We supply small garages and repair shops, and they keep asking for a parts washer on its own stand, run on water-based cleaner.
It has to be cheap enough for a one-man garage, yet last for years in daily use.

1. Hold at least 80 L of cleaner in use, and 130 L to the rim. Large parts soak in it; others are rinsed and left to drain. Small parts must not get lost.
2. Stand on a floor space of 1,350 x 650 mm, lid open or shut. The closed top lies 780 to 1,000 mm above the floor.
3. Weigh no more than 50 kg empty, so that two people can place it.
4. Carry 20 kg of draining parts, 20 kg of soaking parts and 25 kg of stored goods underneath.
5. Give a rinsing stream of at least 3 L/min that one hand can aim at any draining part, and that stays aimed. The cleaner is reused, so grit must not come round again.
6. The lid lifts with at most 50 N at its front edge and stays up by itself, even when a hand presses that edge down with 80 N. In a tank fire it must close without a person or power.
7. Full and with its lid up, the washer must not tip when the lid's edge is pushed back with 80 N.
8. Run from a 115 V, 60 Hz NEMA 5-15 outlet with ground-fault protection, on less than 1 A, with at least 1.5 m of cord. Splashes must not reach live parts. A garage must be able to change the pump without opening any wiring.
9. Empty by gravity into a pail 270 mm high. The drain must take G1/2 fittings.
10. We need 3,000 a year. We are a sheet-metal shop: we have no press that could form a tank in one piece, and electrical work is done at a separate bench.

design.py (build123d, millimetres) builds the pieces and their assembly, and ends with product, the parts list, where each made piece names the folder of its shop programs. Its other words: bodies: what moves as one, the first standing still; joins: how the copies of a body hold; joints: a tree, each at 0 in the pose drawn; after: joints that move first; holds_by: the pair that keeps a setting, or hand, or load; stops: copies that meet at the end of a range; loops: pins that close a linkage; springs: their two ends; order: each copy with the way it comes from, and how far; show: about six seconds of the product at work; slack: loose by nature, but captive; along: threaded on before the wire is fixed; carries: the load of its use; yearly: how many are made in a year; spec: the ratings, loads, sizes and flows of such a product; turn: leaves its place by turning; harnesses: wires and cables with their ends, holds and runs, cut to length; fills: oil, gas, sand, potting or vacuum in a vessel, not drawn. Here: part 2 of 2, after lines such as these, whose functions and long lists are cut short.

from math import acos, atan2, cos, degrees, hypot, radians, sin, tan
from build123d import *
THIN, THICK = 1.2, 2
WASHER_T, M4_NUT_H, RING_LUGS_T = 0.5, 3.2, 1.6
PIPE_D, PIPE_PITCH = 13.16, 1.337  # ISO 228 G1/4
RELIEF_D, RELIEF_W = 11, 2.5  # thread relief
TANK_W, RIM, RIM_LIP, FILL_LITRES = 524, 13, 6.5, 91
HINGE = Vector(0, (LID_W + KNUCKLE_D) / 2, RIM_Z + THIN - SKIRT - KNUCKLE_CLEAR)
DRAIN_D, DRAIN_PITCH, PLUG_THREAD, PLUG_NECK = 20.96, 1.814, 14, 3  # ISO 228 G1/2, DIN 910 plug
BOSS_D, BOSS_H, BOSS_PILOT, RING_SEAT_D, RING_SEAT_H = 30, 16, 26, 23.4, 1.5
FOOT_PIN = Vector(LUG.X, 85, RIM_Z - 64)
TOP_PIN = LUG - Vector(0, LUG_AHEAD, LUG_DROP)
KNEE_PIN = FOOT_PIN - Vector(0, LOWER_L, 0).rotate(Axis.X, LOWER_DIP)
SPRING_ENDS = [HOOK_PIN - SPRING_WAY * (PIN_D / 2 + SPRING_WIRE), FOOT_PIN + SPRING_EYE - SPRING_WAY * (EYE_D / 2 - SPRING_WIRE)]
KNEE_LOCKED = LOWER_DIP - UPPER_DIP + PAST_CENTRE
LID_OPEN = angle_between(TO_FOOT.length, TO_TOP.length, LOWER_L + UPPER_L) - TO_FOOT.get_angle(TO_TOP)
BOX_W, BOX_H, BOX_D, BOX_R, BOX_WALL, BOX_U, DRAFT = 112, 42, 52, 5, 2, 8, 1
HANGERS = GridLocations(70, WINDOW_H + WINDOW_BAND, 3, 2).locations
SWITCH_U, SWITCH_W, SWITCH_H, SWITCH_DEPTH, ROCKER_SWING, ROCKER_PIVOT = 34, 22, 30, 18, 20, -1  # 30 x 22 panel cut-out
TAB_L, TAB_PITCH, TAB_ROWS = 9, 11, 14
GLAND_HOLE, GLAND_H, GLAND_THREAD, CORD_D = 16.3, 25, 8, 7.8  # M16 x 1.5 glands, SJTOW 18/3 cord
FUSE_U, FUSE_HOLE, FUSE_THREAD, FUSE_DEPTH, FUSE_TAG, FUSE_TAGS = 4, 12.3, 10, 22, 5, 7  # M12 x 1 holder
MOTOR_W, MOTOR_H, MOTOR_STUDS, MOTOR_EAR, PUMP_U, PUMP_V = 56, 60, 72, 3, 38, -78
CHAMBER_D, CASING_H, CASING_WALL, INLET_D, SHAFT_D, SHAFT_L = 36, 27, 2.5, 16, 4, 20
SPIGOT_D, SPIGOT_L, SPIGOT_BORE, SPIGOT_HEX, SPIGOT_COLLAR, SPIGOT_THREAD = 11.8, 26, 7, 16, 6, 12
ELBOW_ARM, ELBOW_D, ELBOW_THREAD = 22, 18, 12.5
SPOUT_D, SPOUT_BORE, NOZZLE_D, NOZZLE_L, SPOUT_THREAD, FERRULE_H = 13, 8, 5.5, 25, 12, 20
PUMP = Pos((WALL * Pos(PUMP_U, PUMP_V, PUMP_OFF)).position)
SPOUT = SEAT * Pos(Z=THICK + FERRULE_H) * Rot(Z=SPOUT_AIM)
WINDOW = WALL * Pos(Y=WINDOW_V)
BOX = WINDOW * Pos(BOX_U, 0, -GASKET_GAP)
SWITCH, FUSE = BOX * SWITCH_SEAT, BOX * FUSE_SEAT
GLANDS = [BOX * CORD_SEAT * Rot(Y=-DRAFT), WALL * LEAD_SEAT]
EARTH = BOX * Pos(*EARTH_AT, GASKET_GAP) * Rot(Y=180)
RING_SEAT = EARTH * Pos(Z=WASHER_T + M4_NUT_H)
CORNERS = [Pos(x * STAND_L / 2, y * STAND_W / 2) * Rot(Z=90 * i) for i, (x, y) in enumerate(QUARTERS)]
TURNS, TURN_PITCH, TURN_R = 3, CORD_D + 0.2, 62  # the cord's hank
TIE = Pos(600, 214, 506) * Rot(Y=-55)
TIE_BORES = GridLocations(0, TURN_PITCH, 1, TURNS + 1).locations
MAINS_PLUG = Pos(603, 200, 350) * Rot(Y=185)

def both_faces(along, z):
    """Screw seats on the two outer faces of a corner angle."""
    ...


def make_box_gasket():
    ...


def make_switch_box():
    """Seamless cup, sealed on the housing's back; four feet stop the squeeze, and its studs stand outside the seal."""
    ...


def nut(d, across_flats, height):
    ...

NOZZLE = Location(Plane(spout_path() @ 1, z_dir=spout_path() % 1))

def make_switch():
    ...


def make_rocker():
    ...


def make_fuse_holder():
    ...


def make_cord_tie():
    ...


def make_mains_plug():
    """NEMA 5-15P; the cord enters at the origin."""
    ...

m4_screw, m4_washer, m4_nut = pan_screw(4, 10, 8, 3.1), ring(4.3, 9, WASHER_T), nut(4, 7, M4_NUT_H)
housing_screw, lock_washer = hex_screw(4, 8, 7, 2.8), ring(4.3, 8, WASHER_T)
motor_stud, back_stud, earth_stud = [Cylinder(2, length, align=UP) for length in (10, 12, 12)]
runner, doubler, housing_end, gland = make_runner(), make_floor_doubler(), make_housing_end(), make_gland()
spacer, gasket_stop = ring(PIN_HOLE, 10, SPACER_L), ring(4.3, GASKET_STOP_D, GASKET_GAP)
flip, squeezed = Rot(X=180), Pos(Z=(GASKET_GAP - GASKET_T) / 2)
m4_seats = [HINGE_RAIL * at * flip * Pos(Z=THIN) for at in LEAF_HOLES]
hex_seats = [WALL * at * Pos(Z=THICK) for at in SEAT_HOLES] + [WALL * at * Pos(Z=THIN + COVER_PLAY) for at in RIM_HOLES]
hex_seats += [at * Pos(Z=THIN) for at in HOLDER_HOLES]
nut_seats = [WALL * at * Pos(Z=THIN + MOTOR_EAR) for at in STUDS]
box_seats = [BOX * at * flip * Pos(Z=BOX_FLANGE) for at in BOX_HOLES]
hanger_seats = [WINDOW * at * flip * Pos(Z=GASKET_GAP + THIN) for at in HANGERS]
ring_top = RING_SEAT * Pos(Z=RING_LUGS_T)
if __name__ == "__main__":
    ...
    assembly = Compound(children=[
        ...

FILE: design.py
        *[WINDOW * at * flip * gasket_stop for at in HANGERS],  # Gasket spacer
        BOX * squeezed * make_box_gasket(),  # Box gasket-1
        BOX * make_switch_box(),  # Switch box-1
        SWITCH * make_switch(),  # Switch-1
        SWITCH * Pos(Z=ROCKER_PIVOT) * Rot(X=ROCKER_SWING / 2) * make_rocker(),  # Rocker-1
        *[at * gland for at in GLANDS],  # Gland
        *[at * flip * Pos(Z=wall) * nut(16, 24, 8) for at, wall in zip(GLANDS, (BOX_WALL, THIN))],  # Gland nut
        FUSE * make_fuse_holder(),  # Fuse holder-1
        FUSE * flip * Pos(Z=BOX_WALL) * nut(12, 18, 6),  # Fuse nut-1
        *[at * m4_washer for at in hex_seats + nut_seats + box_seats + [ring_top] + m4_seats],  # Small washer
        *[at * Pos(Z=WASHER_T) * m4_screw for at in m4_seats],  # Small screw
        *[at * Pos(Z=WASHER_T) * m4_nut for at in nut_seats],  # Motor nut
        *[at * Pos(Z=WASHER_T) * m4_nut for at in hanger_seats + box_seats],  # Housing nut
        EARTH * earth_stud,  # Earth stud-1
        *[at * lock_washer for at in hanger_seats + [EARTH]],  # Earth lock washer
        *[at * Pos(Z=WASHER_T) * m4_nut for at in (EARTH, ring_top)],  # Earth nut
        MAINS_PLUG * make_mains_plug(),  # Mains plug-1
        TIE * make_cord_tie(),  # Cord tie-1
    ])


def copies(name, *numbers):
    return [f"{name}-{n}" for n in numbers]


def put(names, way, travel, *then):
    """A step of assembly: the way out from the place, and any further moves."""
    return {"put": [names] if isinstance(names, str) else names, "path": [Vector(way) * travel, *then]}


def made(finish, *names, material="steel DC01"):
    return {name: {"folder": name.lower().replace(" ", "_"), "material": material, "finish": finish} for name in names}


def thread(male, start, end, d=PIPE_D, pitch=PIPE_PITCH):
    return {"male": male, "d": d, "pitch": pitch, "from": start, "to": end}


def spot(place, *offset):
    return list((place * Pos(*offset)).position)


def bolt_steps():
    """Each face of each leg: three screws from outside, washers and nuts from inside."""
    for i, corner in enumerate(CORNERS):
        for j, face in enumerate(both_faces(0, 0)):
            out, numbers = Plane(corner * face).z_dir, range(6 * i + j + 1, 6 * i + 7, 2)
            yield put(copies("Stand screw", *numbers), out, 20)
            yield put(copies("Stand washer", *numbers), -out, 120, [0, 0, -60])
            yield put(copies("Stand nut", *numbers), -out, 120, [0, 0, -60])


def earth_ring(out):
    return {"on": "Earth stud-1", "by": "ring M4", "at": RING_SEAT.position, "out": out, "row": RIGHT, "after": "Earth nut-1"}


def switch_tab(pole, row):
    at = spot(SWITCH, pole * TAB_PITCH / 2, row * TAB_ROWS / 2, -SWITCH_DEPTH - 2)
    return {"on": "Switch-1", "by": "spade 6.3", "at": at, "out": LEFT, "row": BACK, "pitch": TAB_PITCH}


def fuse_tag(side):
    return {"on": "Fuse holder-1", "by": "solder", "at": spot(FUSE, side * FUSE_TAGS / 2, 0, -FUSE_DEPTH - FUSE_TAG), "out": LEFT}


def jacket_end(n, along):
    return {"by": "strip", "at": spot(GLANDS[n], 0, 0, -GLAND_THREAD - 5), "along": along}


def cores(source, side, line, neutral):
    nets = [("L" + side, line, "black", 0.5), ("N" + side, neutral, "white", 0.5), ("PE", "earth.1", "green-yellow", 0)]
    return {"cables": [{"kind": "3x18AWG SJTOW cable", "d": CORD_D, "from": source, "to": "strip",
                        "cores": [[net, str(n), str(n), colour, amps] for n, (net, to, colour, amps) in enumerate(nets, 1)]}],
            "wires": [[net, f"strip.{n}", to, f"AWG18 {colour}", amps] for n, (net, to, colour, amps) in enumerate(nets, 1)]}


def hank_turn(n):
    """One turn of the cord, from a bore of the tie round to the next."""
    centre = TIE * TIE_BORES[n] * Pos(X=-TURN_R)
    return [f"tie {n}", 390, *[spot(centre * Rot(Y=-a), TURN_R, TURN_PITCH * a / 360, 0) for a in range(45, 360, 45)], f"tie {n + 1}"]


BLUE = "#0a50e6 paint"
RIGHT, LEFT, BACK, FRONT, ABOVE, BELOW = (1, 0, 0), (-1, 0, 0), (0, 1, 0), (0, -1, 0), (0, 0, 1), (0, 0, -1)
A2 = {"material": "stainless steel 304", "finish": "stainless steel"}
PUMP_UNIT = "submersible pump with wet-rotor motor 115 V 60 Hz 25 W, 1.7 m head, with thermal fuse"
HINGE_UNIT = {"bought": "continuous hinge 50 x 1.2 x 1080 with 3 mm pin", "material": "steel", "finish": BLUE}  # coated with the lid
SPOUT_UNIT = {"bought": "flexible metal gooseneck spout G1/4 x 750 with 5.5 nozzle", "material": "stainless steel 304", "finish": "chrome"}
SWITCH_UNIT = "sealed lit two-pole rocker switch 30 x 22, IP65, 250 V 16 A"

product = {
    "name": "Parts washer, 40 gallon, on a stand",
    "yearly": 3000,
    "pieces": {
        **made(BLUE, "Tank shell", "Tank end", "Window end", "Wall stiffener", "Floor doubler", "Leg bracket", "Shelf rail",
               "Leg", "Runner", "Lower shelf", "Work shelf", "Basket", "Basket foot", "Lid", "Lid stiffener", "Stay bracket",
               "Pump housing", "Housing end", "Housing cover", "Filter holder", "Elbow seat"),
        **made("zinc steel", "Lower arm", "Upper arm"),
        **made("stainless steel", "Lid lug", "Stay post", "Stay spring", material="stainless steel 304"),
        **made("black anodised", "Data plate", material="aluminium 5052-H32"),
        **made("grey open-cell foam", "Filter pad", material="foam"),  # polyurethane, 30 pores an inch, backed with 0.1 mm nylon mesh
        **made("black closed-cell NBR foam", "Window gasket", "Box gasket", "Cover gasket", material="foam"),  # at least 14 kPa at 25% squeeze
        **made("black plastic", "Switch box", material="ABS V0"),
        "Drain boss": {"folder": "drain_boss", "material": "mild steel S235", "finish": BLUE,
                       "threads": [thread(False, [0, 0, RING_SEAT_H - BOSS_H], [0, 0, THIN], DRAIN_D, DRAIN_PITCH)]},
        "Drain plug": {"bought": "hexagon screw plug DIN 910 G1/2", "material": "steel", "finish": "zinc steel",
                       "threads": [thread(True, [0, 0, -PLUG_NECK], [0, 0, -PLUG_THREAD], DRAIN_D, DRAIN_PITCH)]},
        "Spigot": {"folder": "spigot", "material": "brass C360", "finish": "brass",
                   "threads": [thread(True, [0, 0, -SPIGOT_COLLAR - RELIEF_W], [0, 0, -SPIGOT_COLLAR - SPIGOT_THREAD])]},
        "Stand screw": {"bought": "ISO7045 M6x12", "finish": "zinc steel"},
        "Stand washer": {"bought": "DIN137 M6", "finish": "zinc steel"},
        "Stand nut": {"bought": "ISO4032 M6", "finish": "zinc steel"},
        "Basket liner": {"bought": "woven wire mesh tray 215 x 135 x 60, 1 mm openings, 0.4 mm wire", **A2, "grams": 100},
        "Small screw": {"bought": "ISO7045 M4x10", **A2},
        "Small washer": {"bought": "DIN137 M4", **A2},
        "Earth stud": {"bought": "weld stud ISO 13918 M4x12", **A2, "threads": [thread(True, [0, 0, 0], [0, 0, 12], 4, 0.7)]},
        "Earth lock washer": {"bought": "toothed lock washer DIN 6797 M4", **A2},
        "Earth nut": {"bought": "ISO4032 M4", **A2},
        "Clinch nut": {"bought": "CLINCH M4", **A2},
        "Motor stud": {"bought": "STUD M4x10", **A2},
        "Motor nut": {"bought": "ISO4032 M4", **A2},
        "Housing screw": {"bought": "ISO4017 M4x8", **A2},
        "Housing stud": {"bought": "weld stud M4x12 without flange", **A2, "threads": [thread(True, [0, 0, 0], [0, 0, 12], 4, 0.7)]},
        "Housing nut": {"bought": "ISO4032 M4", **A2},
        "Retainer": {"bought": "DIN6799 4", **A2},
        "Post retainer": {"bought": "DIN6799 6", **A2},
        "Gasket spacer": {"bought": "spacer sleeve 4.3 x 8 x 2", **A2},
        "Clevis pin": {"bought": "grooved clevis pin 6 x 34", "material": "steel", "finish": "zinc steel"},
        "Knee pin": {"bought": "grooved clevis pin 6 x 31", "material": "steel", "finish": "zinc steel"},
        "Hook pin": {"bought": "grooved clevis pin 6 x 28", "material": "steel", "finish": "zinc steel"},
        "Link spacer": {"bought": "spacer sleeve 6.3 x 10 x 12", "material": "brass", "finish": "brass"},
        "Fusible link": {"bought": "fusible link 74 C, 200 N", "material": "brass", "finish": "brass"},  # rated for a lasting load
        "Drain ring": {"bought": "ORING 18x2", "material": "rubber NBR"},
        "Spigot ring": {"bought": "ORING 9.5x1.5", "material": "rubber NBR"},
        "Tank leaf": HINGE_UNIT,
        "Lid leaf": HINGE_UNIT,
        "Pump": {"bought": PUMP_UNIT, "material": "PP", "finish": "black plastic", "grams": 540},
        "Impeller": {"bought": PUMP_UNIT, "material": "acetal (POM)", "finish": "white plastic"},
        "Elbow": {"bought": "female elbow G1/4", "material": "brass", "finish": "brass",
                  "threads": [thread(False, [0, 0, ELBOW_ARM], [0, 0, ELBOW_ARM - ELBOW_THREAD]),
                              thread(False, [0, ELBOW_ARM, 0], [0, ELBOW_ARM - ELBOW_THREAD, 0])]},
        "Spout fitting": {**SPOUT_UNIT, "threads": [thread(True, [0, 0, 0], [0, 0, -SPOUT_THREAD])]},
        "Spout": {**SPOUT_UNIT, "grams": 260},
        "Switch": {"bought": SWITCH_UNIT, "material": "PA6 V0", "finish": "black plastic"},
        "Rocker": {"bought": SWITCH_UNIT, "material": "PC V0", "finish": "red plastic"},
        "Gland": {"bought": "GLAND M16", "finish": "black plastic"},
        "Gland nut": {"bought": "ISO4035 M16x1.5"},  # the gland's own lock nut
        "Fuse holder": {"bought": "sealed panel fuse holder M12 x 1, IP65, with 5 x 20 fuse T 1 A 250 V", "material": "PBT-GF30 V0", "finish": "black plastic",
                        "threads": [thread(True, [0, 0, 0], [0, 0, -FUSE_THREAD], 12, 1)]},
        "Fuse nut": {"bought": "ISO4035 M12x1"},  # the holder's own lock nut
        "Cord tie": {"bought": "cable tie, twist type", "material": "PVC", "finish": "dark grey plastic"},
        "Mains plug": {"bought": "moulded mains plug NEMA 5-15P", "material": "PVC", "finish": "black plastic", "grams": 35},
    },
    "bodies": {
        "frame": ["Tank shell-1"],
        "lid": ["Lid-1", "Lid leaf-1", "Lid stiffener-1", "Lid lug-1", "Fusible link-1", *copies("Link spacer", 1, 2),
                *copies("Clevis pin", 1, 2), *copies("Retainer", 1, 2)],
        "lower arm": ["Lower arm-1", "Hook pin-1", "Retainer-4"],
        "upper arm": ["Upper arm-1", "Knee pin-1", "Retainer-3"],
        "rotor": ["Impeller-1"],
        "rocker": ["Rocker-1"],
        "spout": ["Spout-1"],
        "hank": ["Cord tie-1"],
        "plug": ["Mains plug-1"],
    },
    "joins": [
        *[[name, "Tank shell-1", "weld"] for name in ("Tank end-1", "Window end-1", "Drain boss-1")],  # tight seams
        *[[name, "Tank shell-1", "weld"] for name in (*copies("Floor doubler", 1, 2, 3, 4), *copies("Shelf rail", 1, 2))],  # spot welds
        ["Wall stiffener-1", "Tank shell-1", "weld"], ["Stay bracket-1", "Tank end-1", "weld"],  # spot welds
        ["Stay post-1", "Stay bracket-1", "weld"],  # fillet weld
        *[[name, "Pump housing-1", "weld"] for name in copies("Housing end", 1, 2)],  # tight seams
        *[[name, "Pump housing-1", "weld"] for name in ["Earth stud-1", *copies("Housing stud", *range(1, 11))]],  # stud welds: no hole leads to the wet side
        *[[f"Leg bracket-{n}", f"Floor doubler-{n}", "weld"] for n in (1, 2, 3, 4)],  # spot welds
        ["Lid stiffener-1", "Lid-1", "weld"], ["Lid lug-1", "Lid stiffener-1", "weld"], ["Lid leaf-1", "Lid-1", "weld"],  # spot welds
        *[[name, "Basket-1", "weld"] for name in copies("Basket foot", 1, 2)],  # spot welds
        *[[name, "Pump housing-1", "press"] for name in copies("Clinch nut", *range(1, 7))],
        *[[name, "Pump housing-1", "press"] for name in copies("Motor stud", 1, 2)],
        *[[name, "Housing cover-1", "press"] for name in copies("Clinch nut", 7, 8)],
        *[[name, "Wall stiffener-1", "press"] for name in copies("Clinch nut", *range(9, 16))],
        *[["Work shelf-1", name, "rests"] for name in copies("Shelf rail", 1, 2)],
        *[[name, "Work shelf-1", "rests"] for name in copies("Basket foot", 1, 2)],
        ["Basket liner-1", "Basket-1", "rests"],
        ["Data plate-1", "Tank shell-1", "glue"], ["Switch-1", "Switch box-1", "snap"],
    ],
    "joints": [
        {"name": "lid", "type": "hinge", "on": "frame", "moves": "lid", "at": HINGE, "axis": LEFT, "range": [0, LID_OPEN],
         "holds_by": ["Upper arm-1", "Lower arm-1"]},
        {"name": "stay", "type": "hinge", "on": "lid", "moves": "upper arm", "at": TOP_PIN, "axis": LEFT},
        {"name": "knee", "type": "hinge", "on": "upper arm", "moves": "lower arm", "at": KNEE_PIN, "axis": LEFT, "range": [0, KNEE_LOCKED]},
        {"name": "impeller", "type": "hinge", "on": "frame", "moves": "rotor", "at": PUMP.position, "axis": ABOVE},
        {"name": "switch", "type": "hinge", "on": "frame", "moves": "rocker", "at": spot(SWITCH, 0, 0, ROCKER_PIVOT), "axis": FRONT,
         "range": [0, ROCKER_SWING], "holds_by": ["Switch-1", "Rocker-1"]},
        {"name": "aim", "type": "ball", "on": "frame", "moves": "spout", "at": SPOUT.position, "axis": ABOVE,
         "range": {"tilt": [-2, 13], "lean": [-8, 8], "turn": [-28, 13]}, "after": {"lid": 60}, "holds_by": ["Spout fitting-1", "Spout-1"]},
        # The tied loop and the plug dangle on the cord.
        {"name": "hank", "type": "ball", "on": "frame", "moves": "hank", "at": TIE.position, "axis": ABOVE, "slack": True},
        {"name": "plug", "type": "ball", "on": "hank", "moves": "plug", "at": MAINS_PLUG.position, "axis": ABOVE, "slack": True},
    ],
    "loops": [{"between": ["lower arm", "frame"], "at": FOOT_PIN, "axis": RIGHT}],
    "stops": [{"joint": "lid", "at": 0, "between": ["Lid-1", "Tank shell-1"]},
              {"joint": "knee", "at": KNEE_LOCKED, "between": ["Upper arm-1", "Lower arm-1"]}],
    "springs": [{"copy": "Stay spring-1", "from": ["lower arm", SPRING_ENDS[0]], "to": ["frame", SPRING_ENDS[1]]}],
    "order": [
        {"put": ["Tank shell-1"]},
        {"group": "left end", "steps": [{"put": ["Stay bracket-1"]}, put("Stay post-1", RIGHT, 30), put("Tank end-1", LEFT, 30)]},
        {"group": "hinge rail", "steps": [{"put": ["Wall stiffener-1"]}, put(copies("Clinch nut", *range(9, 16)), FRONT, 30)]},
        put("@left end", ABOVE, 280), put("Window end-1", RIGHT, 30),
        put(["Drain boss-1", *copies("Floor doubler", 1, 2, 3, 4)], BELOW, 30), put(copies("Leg bracket", 1, 2, 3, 4), BELOW, 30),
        put("Shelf rail-1", BACK, 40), put("Shelf rail-2", FRONT, 40), put("@hinge rail", BACK, 30),
        {"group": "lower arm", "steps": [{"put": ["Lower arm-1"]}, put("Hook pin-1", RIGHT, 40), put("Retainer-4", BELOW, 12)]},
        put("@lower arm", RIGHT, 40), put("Post retainer-1", ABOVE, 80), put("Stay spring-1", ABOVE, 80),
        put("Drain ring-1", BELOW, 20), put("Drain plug-1", BELOW, 30), put("Data plate-1", FRONT, 10),
        put(copies("Leg", 1, 4), LEFT, 100), put("Lower shelf-1", RIGHT, 100), put(copies("Leg", 2, 3), RIGHT, 80),
        *bolt_steps(),
        put("Runner-1", LEFT, 80), put("Runner-2", RIGHT, 80),
        put(copies("Stand screw", 25, 26), LEFT, 20), put(copies("Stand washer", 25, 26), RIGHT, 60), put(copies("Stand nut", 25, 26), RIGHT, 60),
        put(copies("Stand screw", 27, 28), RIGHT, 20), put(copies("Stand washer", 27, 28), LEFT, 60), put(copies("Stand nut", 27, 28), LEFT, 60),
        {"group": "outlet", "steps": [{"put": ["Elbow-1"]}, put("Spigot-1", BACK, 20), put("Spigot ring-1", BACK, 20)]},
        {"group": "cover", "steps": [
            {"put": ["Housing cover-1"]}, put(copies("Clinch nut", 7, 8), RIGHT, 30), put("Cover gasket-1", RIGHT, 30),
            put("Filter pad-1", LEFT, 20), put("Filter holder-1", LEFT, 20),
            put(copies("Small washer", 7, 8), LEFT, 20), put(copies("Housing screw", 7, 8), LEFT, 20)]},
        {"group": "switch box", "steps": [
            {"put": ["Switch box-1"]}, put("Gland-1", BACK, 30), put("Gland nut-1", FRONT, 15),
            put("Fuse holder-1", RIGHT, 35), put("Fuse nut-1", LEFT, 60), put(["Switch-1", "Rocker-1"], RIGHT, 40), put("Box gasket-1", LEFT, 20)]},
        # The maker wires, closes and tests the pump unit. The user hangs it in the window by its studs, and opens no wiring.
        {"group": "pump unit", "steps": [
            {"put": ["Pump housing-1"]}, put(copies("Clinch nut", 1, 2, 3, 4), BACK, 20), put(copies("Clinch nut", 5, 6), FRONT, 20),
            put(copies("Motor stud", 1, 2), RIGHT, 20), put(copies("Housing stud", *range(1, 11)), RIGHT, 20),
            put(copies("Housing end", 1, 2), LEFT, 90), put("Earth stud-1", RIGHT, 20),
            put("Gland-2", LEFT, 90), put(["Earth lock washer-7", "Gland nut-2"], RIGHT, 20),
            put(["Pump-1", "Impeller-1"], LEFT, 90), put(copies("Small washer", 9, 10), LEFT, 90), put(copies("Motor nut", 1, 2), LEFT, 90),
            put("Earth nut-1", RIGHT, 20), put("Small washer-15", RIGHT, 20), put("Earth nut-2", RIGHT, 20),
            put("@switch box", RIGHT, 50), put(copies("Small washer", 11, 12, 13, 14), RIGHT, 70), put(copies("Housing nut", 7, 8, 9, 10), RIGHT, 70),
            put("@outlet", FRONT, 40), put("Elbow seat-1", FRONT, 50),
            put(copies("Small washer", 1, 2), FRONT, 50), put(copies("Housing screw", 1, 2), FRONT, 60),
            put("@cover", LEFT, 30), put(copies("Small washer", 3, 4), FRONT, 50), put(copies("Housing screw", 3, 4), FRONT, 60),
            put(copies("Small washer", 5, 6), BACK, 20), put(copies("Housing screw", 5, 6), BACK, 20),
            put("Window gasket-1", RIGHT, 80), put(copies("Gasket spacer", *range(1, 7)), RIGHT, 80)]},
        put("@pump unit", LEFT, 80, [0, 0, 300]),
        put(copies("Earth lock washer", *range(1, 7)), RIGHT, 70), put(copies("Housing nut", *range(1, 7)), RIGHT, 70),
        put(["Mains plug-1", "Cord tie-1"], RIGHT, 50),  # led through the window ahead of the box
        put("Work shelf-1", ABOVE, 150), put(["Spout fitting-1", "Spout-1"], ABOVE, 220),
        {"group": "basket", "steps": [{"put": ["Basket-1"]}, put(copies("Basket foot", 1, 2), BELOW, 20), put("Basket liner-1", ABOVE, 80)]},
        put("@basket", ABOVE, 150),
        {"group": "lid", "steps": [
            {"put": ["Lid stiffener-1"]}, put("Lid lug-1", BELOW, 20), put("Lid-1", ABOVE, 40), put(["Lid leaf-1", "Tank leaf-1"], BACK, 30),
            put("Fusible link-1", BELOW, 50), put(copies("Link spacer", 1, 2), BELOW, 50), put("Upper arm-1", FRONT, 40),
            put(copies("Clevis pin", 1, 2), RIGHT, 40), put(copies("Retainer", 1, 2), BELOW, 30)]},
        put("@lid", ABOVE, 150), put(copies("Small washer", *range(16, 23)), BACK, 30), put(copies("Small screw", *range(1, 8)), BACK, 40),
        # The knee is pinned with the lid raised on its hinge.
        put("Knee pin-1", RIGHT, 40), put("Retainer-3", FRONT, 40),
    ],
    "harnesses": [
        # The outlet must have ground-fault protection. The cores that cross to the housing let the box come 70 off it.
        # The cord earths the housing; six studs with toothed washers, on masked faces, carry the earth on to the tank.
        {"name": "Mains cord", "after": "Switch-1",
         "ends": {"plug": {"on": "Mains plug-1", "drawn": "Mains plug-1", "by": "mould", "at": spot(MAINS_PLUG, 0, 0, 0), "out": -Plane(MAINS_PLUG).z_dir},
                  "strip": jacket_end(0, FRONT), "fuse": fuse_tag(1), "switch": switch_tab(-1, -1), "earth": earth_ring(BELOW)},
         "holds": {"gland": {"by": "Gland-1", "at": spot(GLANDS[0], 0, 0, 8), "along": -Plane(GLANDS[0]).z_dir},
                   **{f"tie {n}": {"by": "Cord tie-1", "at": (TIE * bore).position, "along": Plane(TIE).z_dir, "after": "Cord tie-1"}
                      for n, bore in enumerate(TIE_BORES)}},
         "runs": [["plug", 170, "tie 0"], *map(hank_turn, range(TURNS)), [f"tie {TURNS}", 380, "gland", 21, "strip"],
                  ["strip", 60, "fuse"], ["strip", 110, spot(BOX, -28, -9, -24), spot(BOX, 10, -12, -8), "switch"],
                  ["strip", 120, spot(BOX, -12, 8, -42), spot(BOX, -6, -13, -36), spot(BOX, -34, -15, -20), "earth"]],
         **cores("plug", "", "fuse.1", "switch.1")},
        {"name": "Fuse lead", "after": "Switch-1", "ends": {"fuse": fuse_tag(-1), "switch": switch_tab(1, -1)},
         "runs": [["fuse", 45, "switch"]], "wires": [["L fused", "fuse.1", "switch.1", "AWG18 black", 0.5]]},
        {"name": "Motor lead", "after": "Pump-1",
         "ends": {"motor": {"on": "Pump-1", "by": "lead", "at": spot(PUMP, -20, 20, MOTOR_H), "out": ABOVE},
                  "strip": jacket_end(1, RIGHT), "switch": switch_tab(0, 1), "earth": earth_ring((0, -0.5, -0.87))},
         "holds": {"gland": {"by": "Gland-2", "at": spot(GLANDS[1], 0, 0, 8), "along": RIGHT}},
         "runs": [["motor", 125, "gland", 21, "strip"], ["strip", 110, spot(BOX, -5, 14, -30), "switch"],
                  ["strip", 120, spot(BOX, -20, 10, -42), spot(BOX, -38, 13, -36), spot(BOX, -30, 6, -18), spot(BOX, -30, -13, -16), "earth"]],
         **cores("motor", " switched", "switch.1", "switch.2")},
    ],
    "show": [
        {"move": {"knee": KNEE_LOCKED}, "seconds": 2},
        {"move": {"aim.turn": -12}, "seconds": 0.8},
        {"move": {"switch": ROCKER_SWING}, "seconds": 0.4},
        {"move": {"impeller": 2880}, "seconds": 2.5, "steady": True},
    ],
    "carries": [{"on": ["Work shelf-1"], "newtons": 250}, {"on": ["Lower shelf-1"], "newtons": 300},
                {"on": ["Tank shell-1"], "newtons": 250},  # parts that soak on the floor
                {"on": copies("Leg", 1, 2, 3, 4), "newtons": 2700}],  # the stand's rating, with the tank brim-full
    "fills": [{"in": "Tank shell-1", "of": "water", "litres": FILL_LITRES}],  # water-based cleaner
    "spec": {
        "size": [1180, 640, 879],  # 1130 over the lid; switch box and plug stand out 50, the runners 84 behind
        "volts": 115, "watts": 25,
        "grams": 45000 + 1000 * FILL_LITRES,  # empty, and its fill
        "loads": [{"joint": "lid", "newtons": 100}],
        "mates": [["Drain boss-1", "G1/2 port"], ["Drain plug-1", "G1/2 male"], ["Spigot-1", "G1/4 male"]],
        # The cleaner passes holder, pad and cover before it reaches the pump's inlet
        "flows": [{"of": "water", "bar": 0.17, "in": spot(PUMP, 4, 4, 1 - CASING_H), "out": spot(SPOUT * NOZZLE, 0, 0, NOZZLE_L - 2), "bore": NOZZLE_D}],
    },
}
